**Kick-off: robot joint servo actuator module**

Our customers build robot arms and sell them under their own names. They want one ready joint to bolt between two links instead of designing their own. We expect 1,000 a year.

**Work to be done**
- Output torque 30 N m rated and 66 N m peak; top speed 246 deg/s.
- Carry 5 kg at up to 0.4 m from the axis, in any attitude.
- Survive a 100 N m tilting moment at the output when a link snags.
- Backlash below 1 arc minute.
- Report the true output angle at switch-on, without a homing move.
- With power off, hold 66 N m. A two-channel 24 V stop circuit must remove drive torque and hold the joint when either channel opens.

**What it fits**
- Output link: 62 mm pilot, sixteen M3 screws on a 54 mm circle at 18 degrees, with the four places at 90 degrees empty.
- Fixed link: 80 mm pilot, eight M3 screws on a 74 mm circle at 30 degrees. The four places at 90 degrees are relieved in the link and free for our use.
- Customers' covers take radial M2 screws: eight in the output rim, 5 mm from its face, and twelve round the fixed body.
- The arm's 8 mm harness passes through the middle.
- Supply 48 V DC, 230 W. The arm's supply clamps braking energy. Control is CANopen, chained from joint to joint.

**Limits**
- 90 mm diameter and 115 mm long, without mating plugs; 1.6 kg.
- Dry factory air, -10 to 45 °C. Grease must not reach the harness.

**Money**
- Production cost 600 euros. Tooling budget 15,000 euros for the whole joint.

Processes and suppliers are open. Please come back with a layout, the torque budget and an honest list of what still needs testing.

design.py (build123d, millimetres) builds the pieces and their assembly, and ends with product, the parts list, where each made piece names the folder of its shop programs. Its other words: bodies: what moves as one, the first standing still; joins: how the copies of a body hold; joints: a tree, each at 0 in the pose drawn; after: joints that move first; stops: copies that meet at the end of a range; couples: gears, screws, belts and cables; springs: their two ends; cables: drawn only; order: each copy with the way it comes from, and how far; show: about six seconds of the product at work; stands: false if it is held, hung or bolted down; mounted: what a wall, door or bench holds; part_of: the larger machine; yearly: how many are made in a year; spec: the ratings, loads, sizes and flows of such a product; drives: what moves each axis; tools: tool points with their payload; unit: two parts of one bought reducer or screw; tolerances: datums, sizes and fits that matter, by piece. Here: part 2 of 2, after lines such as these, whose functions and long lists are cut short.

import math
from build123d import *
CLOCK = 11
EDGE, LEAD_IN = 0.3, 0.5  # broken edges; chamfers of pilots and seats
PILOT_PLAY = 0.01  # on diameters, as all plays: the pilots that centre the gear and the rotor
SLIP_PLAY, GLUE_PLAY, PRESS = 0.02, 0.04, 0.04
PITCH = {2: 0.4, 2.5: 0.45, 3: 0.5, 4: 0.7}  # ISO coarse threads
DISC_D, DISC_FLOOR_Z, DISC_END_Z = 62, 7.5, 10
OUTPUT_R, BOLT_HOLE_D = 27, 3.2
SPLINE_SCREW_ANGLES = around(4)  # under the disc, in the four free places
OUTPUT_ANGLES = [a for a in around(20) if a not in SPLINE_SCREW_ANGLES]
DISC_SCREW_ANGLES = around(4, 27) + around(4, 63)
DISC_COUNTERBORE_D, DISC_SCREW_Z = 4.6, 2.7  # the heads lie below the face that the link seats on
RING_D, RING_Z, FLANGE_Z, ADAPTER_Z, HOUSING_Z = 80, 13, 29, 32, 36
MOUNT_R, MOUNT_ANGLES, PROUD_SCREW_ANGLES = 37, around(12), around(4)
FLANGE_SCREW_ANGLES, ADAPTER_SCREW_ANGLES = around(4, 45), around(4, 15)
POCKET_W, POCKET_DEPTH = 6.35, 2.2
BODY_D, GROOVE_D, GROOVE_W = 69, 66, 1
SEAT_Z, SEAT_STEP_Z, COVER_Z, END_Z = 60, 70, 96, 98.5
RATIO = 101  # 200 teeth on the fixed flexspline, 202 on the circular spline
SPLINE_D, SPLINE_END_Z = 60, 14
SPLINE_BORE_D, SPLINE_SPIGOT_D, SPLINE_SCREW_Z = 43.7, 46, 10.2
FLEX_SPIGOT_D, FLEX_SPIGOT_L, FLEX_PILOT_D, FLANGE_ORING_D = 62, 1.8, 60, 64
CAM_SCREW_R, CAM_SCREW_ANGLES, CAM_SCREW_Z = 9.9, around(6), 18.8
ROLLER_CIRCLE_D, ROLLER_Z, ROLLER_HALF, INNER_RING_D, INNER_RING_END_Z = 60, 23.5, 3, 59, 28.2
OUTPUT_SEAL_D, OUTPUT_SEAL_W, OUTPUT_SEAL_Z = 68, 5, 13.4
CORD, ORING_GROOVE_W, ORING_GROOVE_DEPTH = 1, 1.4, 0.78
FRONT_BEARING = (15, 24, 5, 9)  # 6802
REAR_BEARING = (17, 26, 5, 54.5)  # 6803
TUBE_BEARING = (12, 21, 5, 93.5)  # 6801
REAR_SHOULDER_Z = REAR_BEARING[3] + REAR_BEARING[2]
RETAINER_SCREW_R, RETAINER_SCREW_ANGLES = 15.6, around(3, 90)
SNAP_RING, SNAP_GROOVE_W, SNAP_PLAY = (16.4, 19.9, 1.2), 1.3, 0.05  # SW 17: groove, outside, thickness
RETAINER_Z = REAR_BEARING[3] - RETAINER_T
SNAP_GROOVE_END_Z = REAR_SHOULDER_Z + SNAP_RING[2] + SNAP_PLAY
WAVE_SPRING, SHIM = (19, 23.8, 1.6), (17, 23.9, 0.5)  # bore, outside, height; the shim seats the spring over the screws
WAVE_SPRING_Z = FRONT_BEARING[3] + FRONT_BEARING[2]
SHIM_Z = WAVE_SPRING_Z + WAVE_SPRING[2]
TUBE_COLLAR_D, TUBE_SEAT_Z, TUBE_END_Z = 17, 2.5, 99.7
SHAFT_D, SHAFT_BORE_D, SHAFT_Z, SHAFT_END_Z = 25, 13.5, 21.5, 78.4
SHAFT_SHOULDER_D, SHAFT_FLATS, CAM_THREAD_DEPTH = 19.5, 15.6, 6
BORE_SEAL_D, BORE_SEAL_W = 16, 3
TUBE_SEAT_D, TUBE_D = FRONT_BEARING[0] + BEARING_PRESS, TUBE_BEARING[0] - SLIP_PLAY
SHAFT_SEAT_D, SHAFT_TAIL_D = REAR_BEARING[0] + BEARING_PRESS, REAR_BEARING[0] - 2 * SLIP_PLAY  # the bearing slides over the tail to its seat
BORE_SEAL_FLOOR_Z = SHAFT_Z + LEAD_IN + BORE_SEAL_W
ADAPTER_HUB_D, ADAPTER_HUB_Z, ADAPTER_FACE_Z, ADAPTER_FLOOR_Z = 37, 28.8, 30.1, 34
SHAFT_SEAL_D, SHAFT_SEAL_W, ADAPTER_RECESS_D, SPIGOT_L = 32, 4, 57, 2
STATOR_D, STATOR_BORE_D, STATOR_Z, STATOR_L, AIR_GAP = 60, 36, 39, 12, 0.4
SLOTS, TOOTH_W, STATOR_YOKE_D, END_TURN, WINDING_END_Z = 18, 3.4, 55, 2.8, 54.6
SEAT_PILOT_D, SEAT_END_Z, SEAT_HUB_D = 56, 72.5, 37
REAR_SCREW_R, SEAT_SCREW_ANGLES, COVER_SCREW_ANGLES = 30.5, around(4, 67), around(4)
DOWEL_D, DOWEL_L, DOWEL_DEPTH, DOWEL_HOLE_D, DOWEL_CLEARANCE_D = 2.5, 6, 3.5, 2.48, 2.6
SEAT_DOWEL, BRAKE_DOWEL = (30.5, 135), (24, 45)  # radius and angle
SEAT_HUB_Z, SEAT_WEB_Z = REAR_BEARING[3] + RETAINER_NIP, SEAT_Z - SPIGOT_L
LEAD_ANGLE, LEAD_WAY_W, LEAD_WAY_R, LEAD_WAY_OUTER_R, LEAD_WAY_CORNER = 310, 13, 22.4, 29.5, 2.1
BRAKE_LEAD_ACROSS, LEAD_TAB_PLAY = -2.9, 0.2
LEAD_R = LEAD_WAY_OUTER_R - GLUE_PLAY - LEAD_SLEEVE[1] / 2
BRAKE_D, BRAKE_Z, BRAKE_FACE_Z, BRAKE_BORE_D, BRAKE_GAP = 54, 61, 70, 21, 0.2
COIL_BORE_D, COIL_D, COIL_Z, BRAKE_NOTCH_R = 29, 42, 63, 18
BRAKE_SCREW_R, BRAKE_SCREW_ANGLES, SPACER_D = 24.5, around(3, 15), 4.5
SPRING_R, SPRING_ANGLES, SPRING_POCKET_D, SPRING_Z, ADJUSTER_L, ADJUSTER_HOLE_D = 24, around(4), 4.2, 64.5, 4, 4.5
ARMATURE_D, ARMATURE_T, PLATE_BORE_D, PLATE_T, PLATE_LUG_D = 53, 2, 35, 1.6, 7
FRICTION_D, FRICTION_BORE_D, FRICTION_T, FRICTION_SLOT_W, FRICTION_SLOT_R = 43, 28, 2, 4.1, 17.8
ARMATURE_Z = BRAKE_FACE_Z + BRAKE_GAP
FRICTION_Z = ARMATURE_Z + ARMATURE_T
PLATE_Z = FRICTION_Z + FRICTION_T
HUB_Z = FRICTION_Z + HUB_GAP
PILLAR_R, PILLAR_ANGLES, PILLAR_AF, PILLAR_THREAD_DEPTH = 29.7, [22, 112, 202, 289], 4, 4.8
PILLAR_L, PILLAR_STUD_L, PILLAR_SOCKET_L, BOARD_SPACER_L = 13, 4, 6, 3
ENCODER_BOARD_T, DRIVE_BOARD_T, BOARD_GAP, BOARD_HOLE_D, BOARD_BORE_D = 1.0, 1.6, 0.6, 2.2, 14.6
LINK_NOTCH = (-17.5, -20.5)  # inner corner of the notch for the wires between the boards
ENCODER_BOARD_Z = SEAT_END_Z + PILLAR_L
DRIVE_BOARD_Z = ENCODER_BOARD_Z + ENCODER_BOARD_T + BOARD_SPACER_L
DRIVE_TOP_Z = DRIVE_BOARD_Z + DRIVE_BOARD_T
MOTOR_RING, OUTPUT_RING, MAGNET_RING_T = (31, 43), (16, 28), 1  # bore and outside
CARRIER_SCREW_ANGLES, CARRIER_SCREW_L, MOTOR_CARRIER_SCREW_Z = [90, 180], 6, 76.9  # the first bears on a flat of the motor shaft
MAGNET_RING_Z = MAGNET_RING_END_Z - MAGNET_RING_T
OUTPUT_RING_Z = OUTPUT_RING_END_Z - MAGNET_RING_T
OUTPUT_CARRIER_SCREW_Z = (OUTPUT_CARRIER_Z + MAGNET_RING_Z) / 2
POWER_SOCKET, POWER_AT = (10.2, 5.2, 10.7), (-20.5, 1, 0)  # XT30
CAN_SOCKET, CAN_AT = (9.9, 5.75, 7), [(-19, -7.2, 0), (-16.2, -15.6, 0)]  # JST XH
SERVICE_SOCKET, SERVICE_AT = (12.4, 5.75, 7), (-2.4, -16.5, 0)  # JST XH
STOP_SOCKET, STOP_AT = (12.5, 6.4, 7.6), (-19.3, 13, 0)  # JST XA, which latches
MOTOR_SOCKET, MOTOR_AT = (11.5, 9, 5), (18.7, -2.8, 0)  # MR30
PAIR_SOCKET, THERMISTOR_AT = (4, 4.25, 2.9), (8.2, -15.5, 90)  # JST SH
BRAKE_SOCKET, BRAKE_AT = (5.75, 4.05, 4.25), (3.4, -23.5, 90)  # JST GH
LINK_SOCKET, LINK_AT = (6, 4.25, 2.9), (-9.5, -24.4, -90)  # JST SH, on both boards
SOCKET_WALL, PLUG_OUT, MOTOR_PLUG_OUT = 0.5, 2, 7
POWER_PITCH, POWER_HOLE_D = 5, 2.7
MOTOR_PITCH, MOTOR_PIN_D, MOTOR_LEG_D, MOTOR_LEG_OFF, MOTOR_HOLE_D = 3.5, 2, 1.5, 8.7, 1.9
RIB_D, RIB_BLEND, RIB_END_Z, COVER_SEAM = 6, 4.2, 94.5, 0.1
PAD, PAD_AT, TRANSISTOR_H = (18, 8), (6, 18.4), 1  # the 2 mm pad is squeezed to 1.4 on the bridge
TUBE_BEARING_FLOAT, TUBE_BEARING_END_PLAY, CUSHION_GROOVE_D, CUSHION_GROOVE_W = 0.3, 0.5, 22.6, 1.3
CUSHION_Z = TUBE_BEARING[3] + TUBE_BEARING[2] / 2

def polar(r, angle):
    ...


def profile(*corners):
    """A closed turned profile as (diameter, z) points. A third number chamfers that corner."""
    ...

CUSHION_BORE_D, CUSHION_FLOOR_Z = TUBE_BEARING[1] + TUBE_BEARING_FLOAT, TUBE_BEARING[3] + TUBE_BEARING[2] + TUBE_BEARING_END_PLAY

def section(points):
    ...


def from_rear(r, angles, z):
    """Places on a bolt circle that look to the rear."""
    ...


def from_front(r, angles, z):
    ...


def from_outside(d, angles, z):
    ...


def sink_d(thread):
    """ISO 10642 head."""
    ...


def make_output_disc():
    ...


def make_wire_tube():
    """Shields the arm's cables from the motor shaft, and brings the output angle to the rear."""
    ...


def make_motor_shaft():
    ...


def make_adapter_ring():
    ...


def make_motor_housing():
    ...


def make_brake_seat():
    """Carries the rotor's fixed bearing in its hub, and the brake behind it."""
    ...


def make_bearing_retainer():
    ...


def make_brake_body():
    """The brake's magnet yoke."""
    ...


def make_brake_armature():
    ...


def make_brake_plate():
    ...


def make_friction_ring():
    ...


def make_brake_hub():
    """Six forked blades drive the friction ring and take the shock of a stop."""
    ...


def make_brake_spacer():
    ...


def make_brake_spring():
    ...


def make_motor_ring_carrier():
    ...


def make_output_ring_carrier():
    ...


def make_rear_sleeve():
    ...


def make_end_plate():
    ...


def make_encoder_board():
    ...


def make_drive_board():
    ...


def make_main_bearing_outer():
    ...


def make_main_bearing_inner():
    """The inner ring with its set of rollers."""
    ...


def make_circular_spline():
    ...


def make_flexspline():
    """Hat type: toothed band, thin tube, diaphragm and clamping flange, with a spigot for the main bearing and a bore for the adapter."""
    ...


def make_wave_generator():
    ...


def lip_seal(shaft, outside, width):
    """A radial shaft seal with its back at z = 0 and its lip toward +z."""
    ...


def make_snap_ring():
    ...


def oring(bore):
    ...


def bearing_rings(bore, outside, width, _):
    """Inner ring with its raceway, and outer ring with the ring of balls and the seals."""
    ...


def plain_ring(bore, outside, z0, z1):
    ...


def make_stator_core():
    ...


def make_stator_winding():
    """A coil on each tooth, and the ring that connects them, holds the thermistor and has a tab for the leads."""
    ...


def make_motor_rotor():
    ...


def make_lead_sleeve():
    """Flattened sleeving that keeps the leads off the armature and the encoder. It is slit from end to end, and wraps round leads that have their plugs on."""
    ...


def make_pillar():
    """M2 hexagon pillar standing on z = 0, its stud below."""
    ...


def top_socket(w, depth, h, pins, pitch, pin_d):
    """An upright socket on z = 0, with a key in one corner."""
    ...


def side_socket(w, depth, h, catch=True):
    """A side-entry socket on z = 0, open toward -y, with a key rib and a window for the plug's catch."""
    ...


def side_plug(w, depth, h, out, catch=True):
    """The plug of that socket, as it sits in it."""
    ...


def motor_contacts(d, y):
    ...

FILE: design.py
def make_motor_socket():
    """Three split pins, which grip the plug, with their legs down through the board."""
    depth, h = MOTOR_SOCKET[1:]
    with BuildPart() as socket:
        add(side_socket(*MOTOR_SOCKET, catch=False))
        extrude(motor_contacts(MOTOR_PIN_D, MOTOR_LEG_OFF + 1), MOTOR_LEG_OFF + depth / 2)
        with Locations((0, MOTOR_LEG_OFF, h / 2)):
            with GridLocations(MOTOR_PITCH, 0, 3, 1):
                Cylinder(MOTOR_LEG_D / 2, h, align=(Align.CENTER, Align.CENTER, Align.MAX))
    return socket.part


def make_motor_plug():
    depth = MOTOR_SOCKET[1]
    with BuildPart() as plug:
        add(side_plug(*MOTOR_SOCKET, MOTOR_PLUG_OUT, catch=False))
        extrude(motor_contacts(MOTOR_PIN_D, depth / 2), depth, mode=Mode.SUBTRACT)
    return plug.part


# Standard parts; every screw goes in with medium thread lock


def screw(points, key, top, depth):
    with BuildPart() as part:
        revolve(section(points), Axis.Z)
        with BuildSketch(Plane.XY.offset(top)):
            RegularPolygon(key / 2, 6, major_radius=False)
        extrude(amount=-depth, mode=Mode.SUBTRACT)
    return part.part


def shank(d, length):
    return [(0, -length), (d, -length, 0.12 * d)]


def cap_screw(d, length):
    """ISO 4762."""
    head, key = {2: (3.8, 1.5), 2.5: (4.5, 2), 3: (5.5, 2.5)}[d]
    return screw(profile(*shank(d, length), (d, 0), (head, 0), (head, d, 0.1 * d), (0, d)), key, d, 0.55 * d)


def low_head_screw(length):
    """DIN 7984, M3."""
    return screw(profile(*shank(3, length), (3, 0), (5.5, 0), (5.5, 2, EDGE), (0, 2)), 2, 2, 1.4)


def countersunk_screw(d, length):
    """ISO 10642."""
    return screw(profile(*shank(d, length), (d, (d - sink_d(d)) / 2), (sink_d(d), 0), (0, 0)), 0.6 * d, 0, 1.1)


def set_screw(d, length):
    """ISO 4026."""
    return screw(profile(*shank(d, length), (d, 0), (0, 0)), {2: 0.9, 4: 2}[d], 0, 1.2)


def make_dowel():
    """ISO 2338."""
    with BuildPart() as pin:
        revolve(section(profile((0, 0), (DOWEL_D, 0, 0.2), (DOWEL_D, DOWEL_L, 0.2), (0, DOWEL_L))), Axis.Z)
    return pin.part


# The joint lies on its side, its output face toward -y
AXIS = Plane(origin=(0, 0, RING_D / 2), x_dir=(polar(1, CLOCK)[0], 0, polar(1, CLOCK)[1]), z_dir=(0, 1, 0)).location


def at(z):
    return AXIS * Pos(0, 0, z)


def on_drive_board(x, y, turn):
    return AXIS * Pos(x, y, DRIVE_TOP_Z) * Rot(0, 0, turn)


def under_encoder_board(x, y, turn):
    return AXIS * Pos(x, y, ENCODER_BOARD_Z) * Rot(0, 0, turn) * Rot(0, 180, 0)


if __name__ == "__main__":
    m25x10, m3x10, proud_screw = cap_screw(2.5, 10), low_head_screw(10), cap_screw(3, 30)
    cam_screw, seat_screw, board_screw = cap_screw(2, 8), cap_screw(2.5, 18), cap_screw(2, 10)
    retainer_screw, body_screw, cover_screw = countersunk_screw(2, 6), countersunk_screw(2.5, 6), countersunk_screw(2.5, 30)
    adjuster, carrier_screw = set_screw(4, ADJUSTER_L), set_screw(2, CARRIER_SCREW_L)
    small_oring, large_oring, dowel = oring(SPLINE_SPIGOT_D), oring(FLANGE_ORING_D), make_dowel()
    front_inner, front_outer = bearing_rings(*FRONT_BEARING)
    rear_inner, rear_outer = bearing_rings(*REAR_BEARING)
    tube_inner, tube_outer = bearing_rings(*TUBE_BEARING)
    spacer, spring, pillar, board_spacer = make_brake_spacer(), make_brake_spring(), make_pillar(), plain_ring(BOARD_HOLE_D, PILLAR_AF, 0, BOARD_SPACER_L)
    can_socket, link_socket, link_plug = top_socket(*CAN_SOCKET, 3, 2.5, 0.7), side_socket(*LINK_SOCKET), side_plug(*LINK_SOCKET, PLUG_OUT)
    pad = Box(*PAD, TUBE_BEARING[3] - DRIVE_TOP_Z - TRANSISTOR_H, align=(Align.CENTER, Align.CENTER, Align.MIN))
    squeezed = ORING_GROOVE_DEPTH / 2
    carrier_screw_seats = [*zip((SHAFT_FLATS, SHAFT_TAIL_D), CARRIER_SCREW_ANGLES, [MOTOR_CARRIER_SCREW_Z] * 2), *[(TUBE_D, a, OUTPUT_CARRIER_SCREW_Z) for a in CARRIER_SCREW_ANGLES]]

    assembly = Compound(children=[
        AXIS * make_main_bearing_outer(),  # Main bearing outer ring-1
        AXIS * make_main_bearing_inner(),  # Main bearing inner ring-1
        at(OUTPUT_SEAL_Z) * lip_seal(INNER_RING_D, OUTPUT_SEAL_D, OUTPUT_SEAL_W),  # Output seal-1
        AXIS * make_circular_spline(),  # Circular spline-1
        AXIS * make_flexspline(),  # Flexspline-1
        AXIS * make_wave_generator(),  # Wave generator-1
        *[at(z) * small_oring for z in (SPLINE_END_Z + squeezed, DISC_FLOOR_Z + squeezed)],  # Spline O-ring
        *[at(z) * large_oring for z in (FLANGE_Z - squeezed, ADAPTER_Z - squeezed)],  # Flange O-ring
        *[AXIS * p * m25x10 for p in from_front(OUTPUT_R, SPLINE_SCREW_ANGLES, SPLINE_SCREW_Z)],  # Spline screw
        *[AXIS * p * m3x10 for p in from_rear(MOUNT_R, FLANGE_SCREW_ANGLES, ADAPTER_Z)],  # Flange screw
        AXIS * make_output_disc(),  # Output disc-1
        AXIS * make_wire_tube(),  # Wire tube-1
        *[AXIS * p * m25x10 for p in from_front(OUTPUT_R, DISC_SCREW_ANGLES, DISC_SCREW_Z)],  # Disc screw
        AXIS * make_adapter_ring(),  # Adapter ring-1
        at(ADAPTER_FLOOR_Z) * Rot(180, 0, 0) * lip_seal(SHAFT_D, SHAFT_SEAL_D, SHAFT_SEAL_W),  # Shaft seal-1
        *[AXIS * p * m3x10 for p in from_rear(MOUNT_R, ADAPTER_SCREW_ANGLES, HOUSING_Z - POCKET_DEPTH)],  # Adapter screw
        AXIS * make_motor_housing(),  # Motor housing-1
        *[AXIS * p * proud_screw for p in from_front(MOUNT_R, PROUD_SCREW_ANGLES, RING_Z)],  # Housing screw
        AXIS * make_stator_core(),  # Motor stator-1
        AXIS * make_stator_winding(),  # Stator winding-1
        AXIS * make_motor_rotor(),  # Motor rotor-1
        AXIS * make_motor_shaft(),  # Motor shaft-1
        at(BORE_SEAL_FLOOR_Z) * Rot(180, 0, 0) * lip_seal(TUBE_BEARING[0], BORE_SEAL_D, BORE_SEAL_W),  # Bore seal-1
        *[AXIS * p * cam_screw for p in from_front(CAM_SCREW_R, CAM_SCREW_ANGLES, CAM_SCREW_Z)],  # Cam screw
        at(SHIM_Z) * plain_ring(*SHIM[:2], 0, SHIM[2]),  # Shim-1
        at(WAVE_SPRING_Z) * plain_ring(*WAVE_SPRING[:2], 0, WAVE_SPRING[2]),  # Wave spring-1
        at(FRONT_BEARING[3]) * front_inner,  # Front bearing inner-1
        at(FRONT_BEARING[3]) * front_outer,  # Front bearing outer-1
        at(REAR_BEARING[3]) * rear_inner,  # Rear bearing inner-1
        at(REAR_BEARING[3]) * rear_outer,  # Rear bearing outer-1
        at(SNAP_GROOVE_END_Z - SNAP_RING[2] - SNAP_PLAY) * make_snap_ring(),  # Snap ring-1
        at(RETAINER_Z) * make_bearing_retainer(),  # Bearing retainer-1
        *[AXIS * p * retainer_screw for p in from_front(RETAINER_SCREW_R, RETAINER_SCREW_ANGLES, RETAINER_Z)],  # Retainer screw
        AXIS * make_brake_seat(),  # Brake seat-1
        *[AXIS * p * seat_screw for p in from_rear(REAR_SCREW_R, SEAT_SCREW_ANGLES, SEAT_END_Z)],  # Seat screw
        AXIS * Pos(*polar(*SEAT_DOWEL), SEAT_Z - DOWEL_DEPTH) * dowel,  # Dowel-1
        AXIS * Pos(*polar(*BRAKE_DOWEL), BRAKE_Z + DOWEL_DEPTH - DOWEL_L) * dowel,  # Dowel-2
        AXIS * make_brake_body(),  # Brake body-1
        AXIS * plain_ring(COIL_BORE_D + 0.2, COIL_D - 0.2, COIL_Z, BRAKE_FACE_Z - 0.4),  # Brake coil-1
        *[AXIS * p * body_screw for p in from_front(BRAKE_SCREW_R, BRAKE_SCREW_ANGLES, SEAT_WEB_Z)],  # Brake body screw
        *[AXIS * p * adjuster for p in from_front(SPRING_R, SPRING_ANGLES, SPRING_Z - ADJUSTER_L)],  # Adjusting screw
        *[AXIS * p * spring for p in from_rear(SPRING_R, SPRING_ANGLES, SPRING_Z)],  # Brake spring
        *[AXIS * p * spacer for p in from_rear(BRAKE_SCREW_R, BRAKE_SCREW_ANGLES, BRAKE_FACE_Z)],  # Brake spacer
        at(ARMATURE_Z) * make_brake_armature(),  # Brake armature-1
        at(HUB_Z) * make_brake_hub(),  # Brake hub-1
        at(FRICTION_Z) * make_friction_ring(),  # Friction ring-1
        at(PLATE_Z) * make_brake_plate(),  # Brake plate-1
        *[AXIS * p * m25x10 for p in from_rear(BRAKE_SCREW_R, BRAKE_SCREW_ANGLES, PLATE_Z + PLATE_T)],  # Brake plate screw
        AXIS * make_lead_sleeve(),  # Lead sleeve-1
        AXIS * make_motor_ring_carrier(),  # Motor ring carrier-1
        at(MAGNET_RING_Z) * plain_ring(*MOTOR_RING, 0, MAGNET_RING_T),  # Motor encoder ring-1
        AXIS * make_output_ring_carrier(),  # Output ring carrier-1
        at(OUTPUT_RING_Z) * plain_ring(*OUTPUT_RING, 0, MAGNET_RING_T),  # Output encoder ring-1
        *[AXIS * from_outside(d + 2 * CARRIER_SCREW_L, [a], z)[0] * carrier_screw for d, a, z in carrier_screw_seats],  # Carrier screw
        *[AXIS * p * pillar for p in from_rear(PILLAR_R, PILLAR_ANGLES, SEAT_END_Z)],  # Long pillar
        at(ENCODER_BOARD_Z) * make_encoder_board(),  # Encoder board-1
        *[AXIS * p * board_spacer for p in from_rear(PILLAR_R, PILLAR_ANGLES, ENCODER_BOARD_Z + ENCODER_BOARD_T)],  # Board spacer
        at(DRIVE_BOARD_Z) * make_drive_board(),  # Drive board-1
        *[AXIS * p * board_screw for p in from_rear(PILLAR_R, PILLAR_ANGLES, DRIVE_TOP_Z)],  # Board screw
        on_drive_board(*POWER_AT) * top_socket(*POWER_SOCKET, 2, POWER_PITCH, 2),  # Power socket-1
        *[on_drive_board(*p) * can_socket for p in CAN_AT],  # CAN socket
        on_drive_board(*SERVICE_AT) * top_socket(*SERVICE_SOCKET, 4, 2.5, 0.7),  # Service socket-1
        on_drive_board(*STOP_AT) * top_socket(*STOP_SOCKET, 4, 2.5, 0.7),  # Stop socket-1
        on_drive_board(*MOTOR_AT) * make_motor_socket(),  # Motor socket-1
        on_drive_board(*MOTOR_AT) * make_motor_plug(),  # Motor plug-1
        on_drive_board(*THERMISTOR_AT) * side_socket(*PAIR_SOCKET),  # Thermistor socket-1
        on_drive_board(*THERMISTOR_AT) * side_plug(*PAIR_SOCKET, PLUG_OUT),  # Thermistor plug-1
        on_drive_board(*BRAKE_AT) * side_socket(*BRAKE_SOCKET),  # Brake socket-1
        on_drive_board(*BRAKE_AT) * side_plug(*BRAKE_SOCKET, PLUG_OUT),  # Brake plug-1
        *[p * link_socket for p in (under_encoder_board(*LINK_AT), on_drive_board(*LINK_AT))],  # Encoder socket
        *[p * link_plug for p in (under_encoder_board(*LINK_AT), on_drive_board(*LINK_AT))],  # Encoder plug
        AXIS * make_rear_sleeve(),  # Rear sleeve-1
        AXIS * make_end_plate(),  # End plate-1
        at(DRIVE_TOP_Z + TRANSISTOR_H) * Pos(PAD_AT) * pad,  # Thermal pad-1
        at(TUBE_BEARING[3]) * tube_inner,  # Tube bearing inner-1
        at(TUBE_BEARING[3]) * tube_outer,  # Tube bearing outer-1
        at(CUSHION_Z) * oring((TUBE_BEARING[1] + CUSHION_GROOVE_D) / 2 - CORD),  # Bearing O-ring-1
        *[AXIS * p * cover_screw for p in from_rear(REAR_SCREW_R, COVER_SCREW_ANGLES, END_Z)],  # Cover screw
    ])


def world(x, y, z):
    return [round(v, 3) for v in (AXIS * Pos(x, y, z)).position]


def way(x, y, z):
    return [round(a - b, 3) for a, b in zip(world(x, y, z), world(0, 0, 0))]


def copies(name, count):
    return [f"{name}-{k + 1}" for k in range(count)]


def made(folder, material, finish):
    return {"folder": folder, "material": material, "finish": finish}


def bought(name, material, finish, grams, **more):
    return {"bought": name, "material": material, "finish": finish, "grams": grams, **more}


def threads(d, r, angles, z0, z1, male=False):
    return [{"male": male, "d": d, "pitch": PITCH[d], "from": [*polar(r, a), z0], "to": [*polar(r, a), z1]} for a in angles]


def put(side, travel, *names):
    return {"put": list(names), "from": side, "travel": travel}


def on_skin(d, z):
    return [*polar(d / 2, 8), z]


def fits(face, *seats, faces=()):
    """face is the diameter and station of a point on datum A. Each seat is (diameter, station, band), the first datum B; a fourth number is its zone about B.
    Each of the faces is (diameter, station, plus or minus), from A."""
    rounds = [{"at": on_skin(d, z), "size": band, "ra": 0.8, **({"position": zone[0]} if zone else {})} for d, z, band, *zone in seats]
    return {"general": "ISO 2768-fH", "datums": [on_skin(*point[:2]) for point in (face, *seats[:1])], "features": rounds + [{"at": on_skin(d, z), "place": off} for d, z, off in faces]}


def lead(d, finish, *points):
    """A lead in the housing through (x, y, z, heading) points."""
    return {"d": d, "finish": finish, "through": [["housing", world(*p[:3]), way(*p[3])] for p in points]}


def in_slot(across, z, r=LEAD_R):
    """A point in the lead slot, heading to the rear."""
    (x, y), (u, v) = polar(r, LEAD_ANGLE), polar(across, LEAD_ANGLE + 90)
    return x + u, y + v, z, (0, 0, 1)


def at_plug(socket, place, out, across=0.0, z=DRIVE_TOP_Z, side=1):
    """Where a lead enters its plug."""
    (u, v), (x, y, turn) = polar(1, place[2] + 90), place
    back = socket[1] / 2 + out
    return x - u * back + v * across, y - v * back - u * across, z + side * socket[2] / 2, (u, v, 0)


def motor_lead(pin, colour):
    across = 1.3 + 1.7 * pin
    return lead(1.6, f"{colour} rubber", in_slot(across, WINDING_END_Z), in_slot(across, ENCODER_BOARD_Z + 1), at_plug(MOTOR_SOCKET, MOTOR_AT, MOTOR_PLUG_OUT, MOTOR_PITCH * pin))


def thermistor_lead(pin):
    across, r = -1.8, LEAD_R - 0.9 * pin
    return lead(0.8, "white rubber", in_slot(across, WINDING_END_Z, r), in_slot(across, DRIVE_BOARD_Z - 1.5, r), at_plug(PAIR_SOCKET, THERMISTOR_AT, PLUG_OUT, pin))


def brake_lead(pin):
    across, r = BRAKE_LEAD_ACROSS, LEAD_R - 0.9 * pin
    on_coil = *in_slot(across, COIL_Z + 2 + 0.9 * pin, COIL_D / 2 - 0.3)[:3], (*polar(1, LEAD_ANGLE), 0)
    return lead(0.8, "black rubber", on_coil, in_slot(across, BRAKE_FACE_Z + 1, r), in_slot(across, DRIVE_BOARD_Z - 0.5, r), at_plug(BRAKE_SOCKET, BRAKE_AT, PLUG_OUT, 1.25 * pin))


def link_wire(pin, colour):
    """From pin to pin of the two plugs, with half a twist in the boards' notch."""
    front, rear = at_plug(LINK_SOCKET, LINK_AT, PLUG_OUT, -pin, ENCODER_BOARD_Z, -1), at_plug(LINK_SOCKET, LINK_AT, PLUG_OUT, pin)
    bend_x, middle = front[0] - 2, (LINK_NOTCH[0] - 2.5 + 0.8 * pin, LINK_AT[1], (front[2] + rear[2]) / 2, (0, 0, 1))
    return lead(0.6, f"{colour} rubber", (*front[:3], (-1, 0, 0)), (bend_x, *front[1:3], (-1, 0, 0)), middle, (bend_x, *rear[1:]), rear)


FRONT, REAR = [0, -1, 0], [0, 1, 0]
ALUMINIUM, BRIGHT = "aluminium 6061-T6", "aluminium"
# A stop by the brake puts up to 125 N m through the gear, within the 143 N m that size 17 bears for a moment
GEAR_SET = "strain wave reducer set, hat type, size 17, ratio 101:1, 31 N m rated, 70 N m peak"
MAIN_BEARING = "crossed roller bearing for a size 17 hat gear, 46 x 80 x 16, 124 N m"
MOTOR = "frameless brushless torque motor 60 x 12, 48 V 230 W, 0.48 N m rated, 1.2 N m peak, with thermistor"

product = {
    "name": "Robot joint servo actuator module",
    "yearly": 1000,
    "pieces": {
        "Output disc": made("output_disc", ALUMINIUM, BRIGHT),
        "Wire tube": made("wire_tube", ALUMINIUM, "black anodised aluminium"),
        "Adapter ring": made("adapter_ring", ALUMINIUM, BRIGHT),
        "Motor housing": made("motor_housing", ALUMINIUM, BRIGHT),
        "Brake seat": made("brake_seat", ALUMINIUM, BRIGHT),
        "Rear sleeve": made("rear_sleeve", ALUMINIUM, BRIGHT),
        "End plate": made("end_plate", ALUMINIUM, BRIGHT),
        "Motor shaft": made("motor_shaft", "alloy steel 42CrMo4", "steel"),
        "Bearing retainer": made("bearing_retainer", "stainless steel 304", "stainless steel"),
        "Brake body": made("brake_body", "mild steel S235", "nickel"),
        "Brake armature": made("brake_armature", "mild steel S235", "dark grey steel"),
        "Brake plate": made("brake_plate", "mild steel S235", "dark grey steel"),
        "Brake spacer": made("brake_spacer", "stainless steel 303", "stainless steel"),
        "Brake spring": made("brake_spring", "spring steel", "steel"),
        "Brake hub": made("brake_hub", "stainless spring steel 301", "stainless steel"),
        "Friction ring": made("friction_ring", "bakelite", "brown plastic"),  # a phenolic-bonded friction compound of 0.35 on steel
        "Motor ring carrier": made("motor_ring_carrier", ALUMINIUM, BRIGHT),
        "Output ring carrier": made("output_ring_carrier", ALUMINIUM, BRIGHT),
        "Encoder board": made("encoder_board", "FR4", "green plastic"),
        "Drive board": made("drive_board", "FR4", "green plastic"),
        "Main bearing outer ring": bought(MAIN_BEARING, "bearing steel 100Cr6", "blackened steel", 195, threads=threads(3, MOUNT_R, FLANGE_SCREW_ANGLES + ADAPTER_SCREW_ANGLES, FLANGE_Z, FLANGE_Z - 8)),
        "Main bearing inner ring": bought(MAIN_BEARING, "bearing steel 100Cr6", "steel", 125, threads=threads(3, OUTPUT_R, OUTPUT_ANGLES, SPLINE_END_Z, SPLINE_END_Z + 7) + threads(2.5, OUTPUT_R, SPLINE_SCREW_ANGLES, SPLINE_END_Z, SPLINE_END_Z + 7)),
        "Circular spline": bought(GEAR_SET, "ductile iron", "steel", 52, threads=threads(2.5, OUTPUT_R, DISC_SCREW_ANGLES, DISC_FLOOR_Z, SPLINE_END_Z)),
        "Flexspline": bought(GEAR_SET, "alloy steel 42CrMo4", "steel", 52),
        "Wave generator": bought(GEAR_SET, "bearing steel 100Cr6", "steel", 55),
        "Motor stator": bought(MOTOR, "electrical steel M270-35A", "dark grey steel", 100),
        "Stator winding": bought(MOTOR, "copper", "copper", 55),
        "Motor rotor": bought(MOTOR, "mild steel S235", "nickel", 55),  # NdFeB magnets on a steel hub, drawn as one
        "Brake coil": bought("brake coil 12 V, 9 W continuous, 2.3 W to hold, class F, potted, for a 1 N m holding brake", "copper", "copper", 23),
        "Motor encoder ring": bought("magnetic encoder ring, nonius, 32 pole pairs of 2 mm, 43 x 31 x 1", "ferrite", "dark brown plastic", 3),
        "Output encoder ring": bought("magnetic encoder ring, nonius, 32 pole pairs of 1.28 mm, 28 x 16 x 1", "ferrite", "dark brown plastic", 2),
        "Output seal": bought("radial shaft seal 59 x 68 x 5", "rubber NBR", "black rubber", 5),
        "Shaft seal": bought("radial shaft seal 25 x 32 x 4", "rubber FKM", "brown rubber", 2),
        "Bore seal": bought("radial shaft seal 12 x 16 x 3", "rubber FKM", "brown rubber", 0.6),
        "Bearing O-ring": {"bought": "ORING 21x1", "material": "rubber NBR"},
        "Spline O-ring": {"bought": "ORING 46x1", "material": "rubber NBR"},
        "Flange O-ring": {"bought": "ORING 64x1", "material": "rubber NBR"},
        **{f"{name} bearing {part}": {"bought": f"BEARING {size}"} for name, size in (("Front", 6802), ("Rear", 6803), ("Tube", 6801)) for part in ("inner", "outer")},
        "Wave spring": bought("wave spring, crest to crest, 23.8 x 19 x 0.25, 3 turns of 3.5 waves, free height 4, 30 N at 1.6", "spring steel", "steel", 1),
        "Shim": bought("shim ring DIN 988 17 x 24 x 0.5", "spring steel", "steel", 0.9),
        "Snap ring": bought("snap ring for shafts SW 17", "spring steel", "blackened steel", 0.9, flexible=True),
        "Thermal pad": bought("thermal pad 18 x 8 x 2, 5 W/mK", "silicone", "grey rubber", 1),
        "Lead sleeve": bought("self-closing split sleeving 7 x 28, silicone-coated glass", "silicone", "black rubber", 0.4),
        "Long pillar": bought("hexagon standoff M2 x 13, male and female", "brass C360", "brass", 1.4, threads=threads(2, 0, [0], 0, -PILLAR_STUD_L, True) + threads(2, 0, [0], PILLAR_L, PILLAR_L - PILLAR_SOCKET_L)),
        "Board spacer": bought("plain round spacer 4 x 2.2 x 3", "brass C360", "brass", 0.2),
        "Power socket": bought("XT30UPB-M power connector, 15 A", "PA6", "yellow plastic", 1),
        "CAN socket": bought("JST B3B-XH-A socket", "PA6", "white plastic", 0.3),
        "Service socket": bought("JST B4B-XH-A socket", "PA6", "white plastic", 0.4),
        "Stop socket": bought("JST B04B-XASK-1 socket", "PA6", "white plastic", 0.5),
        "Motor socket": bought("AMASS MR30PW-M socket, 15 A, 30 A peak", "PA6", "yellow plastic", 1.5),
        "Motor plug": bought("AMASS MR30-FB plug, 15 A, 30 A peak", "PA6", "yellow plastic", 1.5),
        "Thermistor socket": bought("JST SM02B-SRSS-TB socket", "PA6", "white plastic", 0.1),
        "Thermistor plug": bought("JST SHR-02V-S plug", "PA6", "white plastic", 0.1),
        "Brake socket": bought("JST SM02B-GHS-TB socket", "PA6", "white plastic", 0.1),
        "Brake plug": bought("JST GHR-02V-S plug", "PA6", "white plastic", 0.1),
        "Encoder socket": bought("JST SM04B-SRSS-TB socket", "PA6", "white plastic", 0.1),
        "Encoder plug": bought("JST SHR-04V-S plug", "PA6", "white plastic", 0.1),
        "Housing screw": {"bought": "ISO4762 M3x30", "finish": "stainless steel"},
        **{name: {"bought": "ISO4762 M2.5x10", "finish": "stainless steel"} for name in ("Disc screw", "Spline screw", "Brake plate screw")},
        "Cam screw": {"bought": "ISO4762 M2x8"},
        **{name: bought("low head cap screw DIN 7984 M3x10", "stainless steel 304", "stainless steel", 0.8, threads=threads(3, 0, [0], 0, -10, True)) for name in ("Flange screw", "Adapter screw")},
        "Seat screw": {"bought": "ISO4762 M2.5x18"},
        "Board screw": {"bought": "ISO4762 M2x10"},
        "Retainer screw": {"bought": "ISO10642 M2x6"},
        "Brake body screw": {"bought": "ISO10642 M2.5x6"},
        "Cover screw": {"bought": "ISO10642 M2.5x30", "finish": "stainless steel"},
        "Adjusting screw": {"bought": "ISO4026 M4x4"},
        "Carrier screw": {"bought": "ISO4026 M2x6"},
        "Dowel": {"bought": "ISO2338 2.5x6"},
    },
    "bodies": {
        "housing": ["Main bearing outer ring-1"],
        "output": ["Main bearing inner ring-1", "Circular spline-1", "Output disc-1", "Wire tube-1", "Front bearing inner-1", "Tube bearing inner-1",
                   "Output ring carrier-1", "Output encoder ring-1", *copies("Carrier screw", 4)[2:], *copies("Spline O-ring", 2), *copies("Spline screw", 4), *copies("Disc screw", 8)],
        "rotor": ["Motor shaft-1", "Motor rotor-1", "Wave generator-1", "Shim-1", "Wave spring-1", "Front bearing outer-1", "Rear bearing inner-1", "Brake hub-1",
                  "Motor ring carrier-1", "Motor encoder ring-1", "Bore seal-1", "Snap ring-1", *copies("Carrier screw", 2), *copies("Cam screw", 6),
                  "Friction ring-1"],  # it also slides 0.1 mm along the hub's blades when the brake lets go
        "armature": ["Brake armature-1"],
    },
    "joins": [
        ["Output seal-1", "Main bearing outer ring-1", "press"], ["Shaft seal-1", "Adapter ring-1", "press"], ["Bore seal-1", "Motor shaft-1", "press"],
        ["Wire tube-1", "Output disc-1", "press"],
        ["Motor stator-1", "Motor housing-1", "glue"], ["Motor rotor-1", "Motor shaft-1", "glue"],
        ["Front bearing inner-1", "Wire tube-1", "press"], ["Rear bearing inner-1", "Motor shaft-1", "press"], ["Snap ring-1", "Motor shaft-1", "snap"],
        ["Tube bearing outer-1", "Bearing O-ring-1", "press"],
        ["Dowel-1", "Motor housing-1", "press"], ["Dowel-2", "Brake body-1", "press"],
        ["Brake coil-1", "Brake body-1", "glue"], ["Lead sleeve-1", "Brake seat-1", "glue"],
        ["Brake hub-1", "Motor shaft-1", "glue"],  # the flats carry the torque; retaining compound takes up their play
        ["Motor encoder ring-1", "Motor ring carrier-1", "glue"], ["Output encoder ring-1", "Output ring carrier-1", "glue"],
        ["Thermal pad-1", "End plate-1", "glue"],  # it sticks by its own tack
        ["Encoder socket-1", "Encoder board-1", "solder"],
        *[[name, "Drive board-1", "solder"] for name in ("Power socket-1", "CAN socket-1", "CAN socket-2", "Service socket-1", "Stop socket-1", "Motor socket-1", "Thermistor socket-1", "Brake socket-1", "Encoder socket-2")],
        ["Motor plug-1", "Motor socket-1", "press"],  # on its three split pins
        # The brake's plug latches; the three SH plugs hold by friction bumps
        *[[f"{name} plug-{k}", f"{name} socket-{k}", "snap"] for name, k in (("Thermistor", 1), ("Brake", 1), ("Encoder", 1), ("Encoder", 2))],
    ],
    "joints": [
        {"name": "output", "type": "hinge", "on": "housing", "moves": "output", "at": world(0, 0, ROLLER_Z), "axis": FRONT, "after": {"brake release": BRAKE_GAP}},
        {"name": "motor", "type": "hinge", "on": "housing", "moves": "rotor", "at": world(0, 0, STATOR_Z + STATOR_L / 2), "axis": FRONT},
        # The coil draws the armature back and the springs return it; it has no drive of its own
        {"name": "brake release", "type": "slide", "on": "housing", "moves": "armature", "at": world(0, 0, ARMATURE_Z), "axis": FRONT, "range": [0, BRAKE_GAP]},
    ],
    "stops": [
        {"joint": "brake release", "at": 0, "between": ["Brake armature-1", "Friction ring-1"]},
        {"joint": "brake release", "at": BRAKE_GAP, "between": ["Brake armature-1", "Brake body-1"]},
    ],
    "couples": [{"follows": "motor", "drive": "output", "ratio": RATIO, "between": ["Wave generator-1", "Circular spline-1"], "unit": True}],
    "springs": [{"copy": f"Brake spring-{k + 1}", "from": ["housing", world(*polar(SPRING_R, a), SPRING_Z)], "to": ["armature", world(*polar(SPRING_R, a), ARMATURE_Z)]} for k, a in enumerate(SPRING_ANGLES)],
    "drives": [{"joint": "output", "by": ["Motor stator-1", "Motor rotor-1"], "rated": 30, "peak": 66, "speed": 246, "brake": True}],
    "tools": [{"on": "Output disc-1", "at": world(0, 0, 0), "payload_kg": 5}],  # in use it hangs on the next link, up to 0.4 m from the axis

    # Rails: 48 V (24 to 48), 5 A rated and 12.5 A peak, from the arm's supply at the XT30, fused at 15 A; on the drive board 12 V 1 A, 5 V 0.3 A and 3.3 V 0.1 A,
    # and the run rail, 12 V 0.8 A, which alone feeds the brake coil and, through a diode, the gate drivers.
    # Motor: three-phase bridge, three leads of 0.75 mm2 to the MR30; 5 A rated, 11 A for 66 N m, 12.5 A at the motor's peak. Braking energy goes back to the arm's supply and its clamp.
    # Winding thermistor: an analogue input, by its own pair. Brake coil: by its own pair from the run rail and a low-side switch, 0.75 A to pull in, pulsed to 0.38 A to hold.
    # Both encoders: 5 V 0.11 A and one BiSS chain, by four wires between the boards. Bus: CANopen in and out at the two XH sockets; a terminator plug fills the last one of a chain.
    # Stop: the arm's stop button opens two 24 V 7 mA channels at the XA socket. Each holds one of two solid-state relays in series that feed the run rail,
    # so either one kills the gates and lets the springs apply the brake, whatever the controller and the motor's own voltage do. The 48 V stays on.
    # The diode keeps the controller's outputs from feeding the coil through the drivers' inputs.
    # The stator's iron lies on a bare shoulder of the housing.
    "cables": [
        *[motor_lead(pin, colour) for pin, colour in enumerate(("yellow", "red", "blue"), -1)],
        *[pair(pin) for pair in (thermistor_lead, brake_lead) for pin in (-0.5, 0.5)],
        *[link_wire(pin, colour) for pin, colour in zip((-1.5, -0.5, 0.5, 1.5), ("red", "yellow", "green", "black"))],
    ],
    "order": [
        {"put": ["Main bearing outer ring-1", "Main bearing inner ring-1"]},
        put(FRONT, 10, "Output seal-1"),
        put(FRONT, 10, "Spline O-ring-1"),
        put(FRONT, 10, "Circular spline-1"),
        put(FRONT, 20, *copies("Spline screw", 4)),
        put(REAR, 10, "Flange O-ring-1"),
        put(REAR, 30, "Flexspline-1"),
        put(REAR, 20, *copies("Flange screw", 4)),
        put(REAR, 10, "Flange O-ring-2"),
        {"group": "adapter", "steps": [{"put": ["Adapter ring-1"]}, put(REAR, 15, "Shaft seal-1")]},
        put(REAR, 15, "@adapter"),
        put(REAR, 20, *copies("Adapter screw", 4)),
        {"group": "shaft", "steps": [{"put": ["Motor shaft-1"]}, put(REAR, 45, "Motor rotor-1"), put(FRONT, 10, "Bore seal-1")]},
        {"group": "magnet", "steps": [{"put": ["Brake body-1"]}, put(REAR, 15, "Brake coil-1"), put(FRONT, 10, "Dowel-2"), put(FRONT, 10, *copies("Adjusting screw", 4))]},
        {"group": "rotor unit", "steps": [  # built in open view on the bench, where the brake's torque is set through the seat's web
            {"put": ["Brake seat-1"]},
            put(FRONT, 10, "Rear bearing inner-1", "Rear bearing outer-1"),
            put(FRONT, 10, "Bearing retainer-1"),
            put(FRONT, 15, *copies("Retainer screw", 3)),
            put(FRONT, 35, "@shaft"),
            put(REAR, 25, "Snap ring-1"),
            put(REAR, 25, "@magnet"),
            put(FRONT, 45, *copies("Brake body screw", 3)),
            put(REAR, 20, *copies("Brake spring", 4)),
            put(REAR, 15, "Brake armature-1"),
            put(REAR, 15, *copies("Brake spacer", 3)),
            put(REAR, 15, "Brake hub-1"),  # its bond cures before the lining goes on
            put(REAR, 15, "Friction ring-1"),
            put(REAR, 15, "Brake plate-1"),
            put(REAR, 20, *copies("Brake plate screw", 3)),
        ]},
        {"group": "motor", "steps": [
            {"put": ["Motor housing-1"]},
            put(FRONT, 25, "Motor stator-1", "Stator winding-1"),
            put(REAR, 10, "Dowel-1"),
            put(REAR, 50, "@rotor unit"),  # on guide rods in the seat screws' threads, with film in the air gap; the stator's plugs pass through the lead way
            put(REAR, 30, *copies("Seat screw", 4)),  # the film is then drawn out of the housing's open front
        ]},
        put(REAR, 25, "@motor"),
        put(FRONT, 40, *copies("Housing screw", 4)),
        put(REAR, 35, "Lead sleeve-1"),
        put(FRONT, 25, "Wave generator-1"),
        put(FRONT, 25, *copies("Cam screw", 6)),
        put(FRONT, 15, "Shim-1"),
        put(FRONT, 15, "Wave spring-1"),
        put(FRONT, 10, "Spline O-ring-2"),
        {"group": "output", "steps": [{"put": ["Output disc-1"]}, put(REAR, 15, "Wire tube-1"), put(REAR, 95, "Front bearing inner-1", "Front bearing outer-1")]},
        put(FRONT, 105, "@output"),
        put(FRONT, 20, *copies("Disc screw", 8)),
        put(REAR, 35, *copies("Long pillar", 4)),
        {"group": "motor encoder", "steps": [{"put": ["Motor ring carrier-1"]}, put(REAR, 10, "Motor encoder ring-1")]},
        {"group": "output encoder", "steps": [{"put": ["Output ring carrier-1"]}, put(REAR, 15, "Output encoder ring-1")]},
        put(REAR, 30, "@motor encoder"),
        put(REAR, 25, "@output encoder"),
        # Both rings are drawn against a stepped gauge that stands on the pillars, and locked there
        *[put(way(*polar(1, a), 0), 30, *copies("Carrier screw", 4)[k::2]) for k, a in enumerate(CARRIER_SCREW_ANGLES)],
        {"group": "reader", "steps": [{"put": ["Encoder board-1"]}, put(FRONT, 10, "Encoder socket-1"), put(way(-1, 0, 0), 6, "Encoder plug-1")]},
        put(REAR, 25, "@reader"),
        put(REAR, 25, *copies("Board spacer", 4)),
        {"group": "drive", "steps": [{"put": ["Drive board-1"]}, put(REAR, 10, "Power socket-1", "CAN socket-1", "CAN socket-2", "Service socket-1", "Stop socket-1", "Motor socket-1", "Thermistor socket-1", "Brake socket-1", "Encoder socket-2")]},
        put(REAR, 20, "@drive"),
        put(REAR, 20, *copies("Board screw", 4)),
        put(way(1, 0, 0), 5, "Thermistor plug-1", "Brake plug-1"),
        put(way(0, -1, 0), 10, "Motor plug-1"),
        put(way(-1, 0, 0), 5, "Encoder plug-2"),
        put(REAR, 35, "Rear sleeve-1"),
        {"group": "cover", "steps": [{"put": ["End plate-1"]}, put(FRONT, 10, "Bearing O-ring-1"), put(FRONT, 10, "Tube bearing inner-1", "Tube bearing outer-1"), put(FRONT, 10, "Thermal pad-1")]},
        put(REAR, 20, "@cover"),
        put(REAR, 40, *copies("Cover screw", 4)),
    ],
    "show": [
        {"move": {"brake release": BRAKE_GAP}, "seconds": 0.4},
        {"move": {"output": 200}, "seconds": 1.8},
        {"move": {"output": -110}, "seconds": 2.4},
        {"move": {"output": 0}, "seconds": 1.2},
        {"move": {"brake release": 0}, "seconds": 0.4},
    ],
    "tolerances": {
        "Output disc": fits((SPLINE_SPIGOT_D - 6, DISC_FLOOR_Z), (SPLINE_D, DISC_FLOOR_Z + 1, "H6"), (FRONT_BEARING[0], TUBE_SEAT_Z + 2, "H6", 0.02)),
        "Wire tube": fits((TUBE_COLLAR_D - 1, DISC_FLOOR_Z), (FRONT_BEARING[0] + PRESS, TUBE_SEAT_Z + 2, "h6"), (TUBE_SEAT_D, FRONT_BEARING[3] + 2, "h6", 0.03), (TUBE_D, TUBE_BEARING[3], "h7", 0.05)),
        "Motor shaft": fits((SHAFT_SHOULDER_D - 1, REAR_BEARING[3]), (SHAFT_SEAT_D, REAR_BEARING[3] + 2, "h5"), (SHAFT_D, ADAPTER_Z, "h5", 0.01), (SHAFT_TAIL_D, BRAKE_FACE_Z, "h6", 0.01),
                            (BORE_SEAL_D, SHAFT_Z + 2, "H8", 0.05), faces=[(SHAFT_TAIL_D - 0.3, SNAP_GROOVE_END_Z, 0.03), (SHAFT_D - 2, SHAFT_Z, 0.05)]),
        "Adapter ring": fits((BODY_D, ADAPTER_Z), (FLEX_PILOT_D - PILOT_PLAY, ADAPTER_Z - 1, "h6"), (STATOR_D - PILOT_PLAY, HOUSING_Z + 1, "h6", 0.02), (SHAFT_SEAL_D, ADAPTER_Z, "H8", 0.05),
                             faces=[(STATOR_D + 4, HOUSING_Z, 0.02)]),
        "Motor housing": fits((BODY_D, HOUSING_Z), (STATOR_D, STATOR_Z, "H6"), (SEAT_PILOT_D, SEAT_Z - 1, "H6", 0.015), faces=[(GROOVE_D - 2, SEAT_Z, 0.03)]),
        "Brake seat": fits((GROOVE_D, SEAT_Z), (SEAT_PILOT_D - PILOT_PLAY, SEAT_Z - 1, "h6"), (REAR_BEARING[1], REAR_BEARING[3] + 2, "H6", 0.015), (BRAKE_D, COIL_Z, "H8"),
                           (GROOVE_D - SLIP_PLAY, SEAT_END_Z - 1, "h7", 0.03), faces=[(REAR_BEARING[1] - 1, REAR_SHOULDER_Z, 0.02), (SEAT_HUB_D - 3, SEAT_HUB_Z, 0.02)]),
        "Brake body": fits((COIL_D, BRAKE_Z), (BRAKE_D - 3 * SLIP_PLAY, COIL_Z, "h8"), faces=[(COIL_BORE_D - 3, BRAKE_FACE_Z, 0.03)]),
        "Brake spacer": fits((SPACER_D - 1, 0), faces=[(SPACER_D - 1, PLATE_Z - BRAKE_FACE_Z, 0.01)]),
        "Brake armature": fits((FRICTION_D, 0), faces=[(FRICTION_D, ARMATURE_T, 0.01)]),
        "Friction ring": fits((FRICTION_D - 3, 0), faces=[(FRICTION_D - 3, FRICTION_T, 0.02)]),
        "Motor ring carrier": fits((MOTOR_RING[1] - 4, MAGNET_RING_Z), (SHAFT_TAIL_D + SLIP_PLAY, MOTOR_CARRIER_SCREW_Z, "H7"), (MOTOR_RING[0] - GLUE_PLAY, MAGNET_RING_Z + EDGE, "h7", 0.02)),
        "Output ring carrier": fits((OUTPUT_RING[1] - 4, OUTPUT_RING_Z), (TUBE_D + SLIP_PLAY, OUTPUT_RING_Z, "H7"), (OUTPUT_RING[0] - GLUE_PLAY, OUTPUT_RING_Z + EDGE, "h7", 0.02)),
        "Rear sleeve": fits((2 * REAR_SCREW_R + 3.5, SEAT_END_Z), (GROOVE_D, SEAT_END_Z - 0.6, "H7")),
        "End plate": fits((GROOVE_D - 1.6, RIB_END_Z), (GROOVE_D - SLIP_PLAY, RIB_END_Z + 1, "h7"), (CUSHION_BORE_D, TUBE_BEARING[3] + 1, "H8", 0.03), (CUSHION_GROOVE_D, CUSHION_Z, "H9", 0.03)),
    },
    "stands": False,
    "mounted": ["Main bearing outer ring-1"],
    "part_of": "robot arm",
    "spec": {
        "size": [RING_D, DRIVE_TOP_Z + POWER_SOCKET[2], RING_D],
        "grams": 1300,
        "volts": 48,
        "watts": 230,
        "celsius": [-10, 45],
        "mates": [["Output disc-1", "PCD 54"], ["Main bearing outer ring-1", "PCD 74"]],
        "loads": [{"joint": "output", "newton_metres": 66}],
    },
}
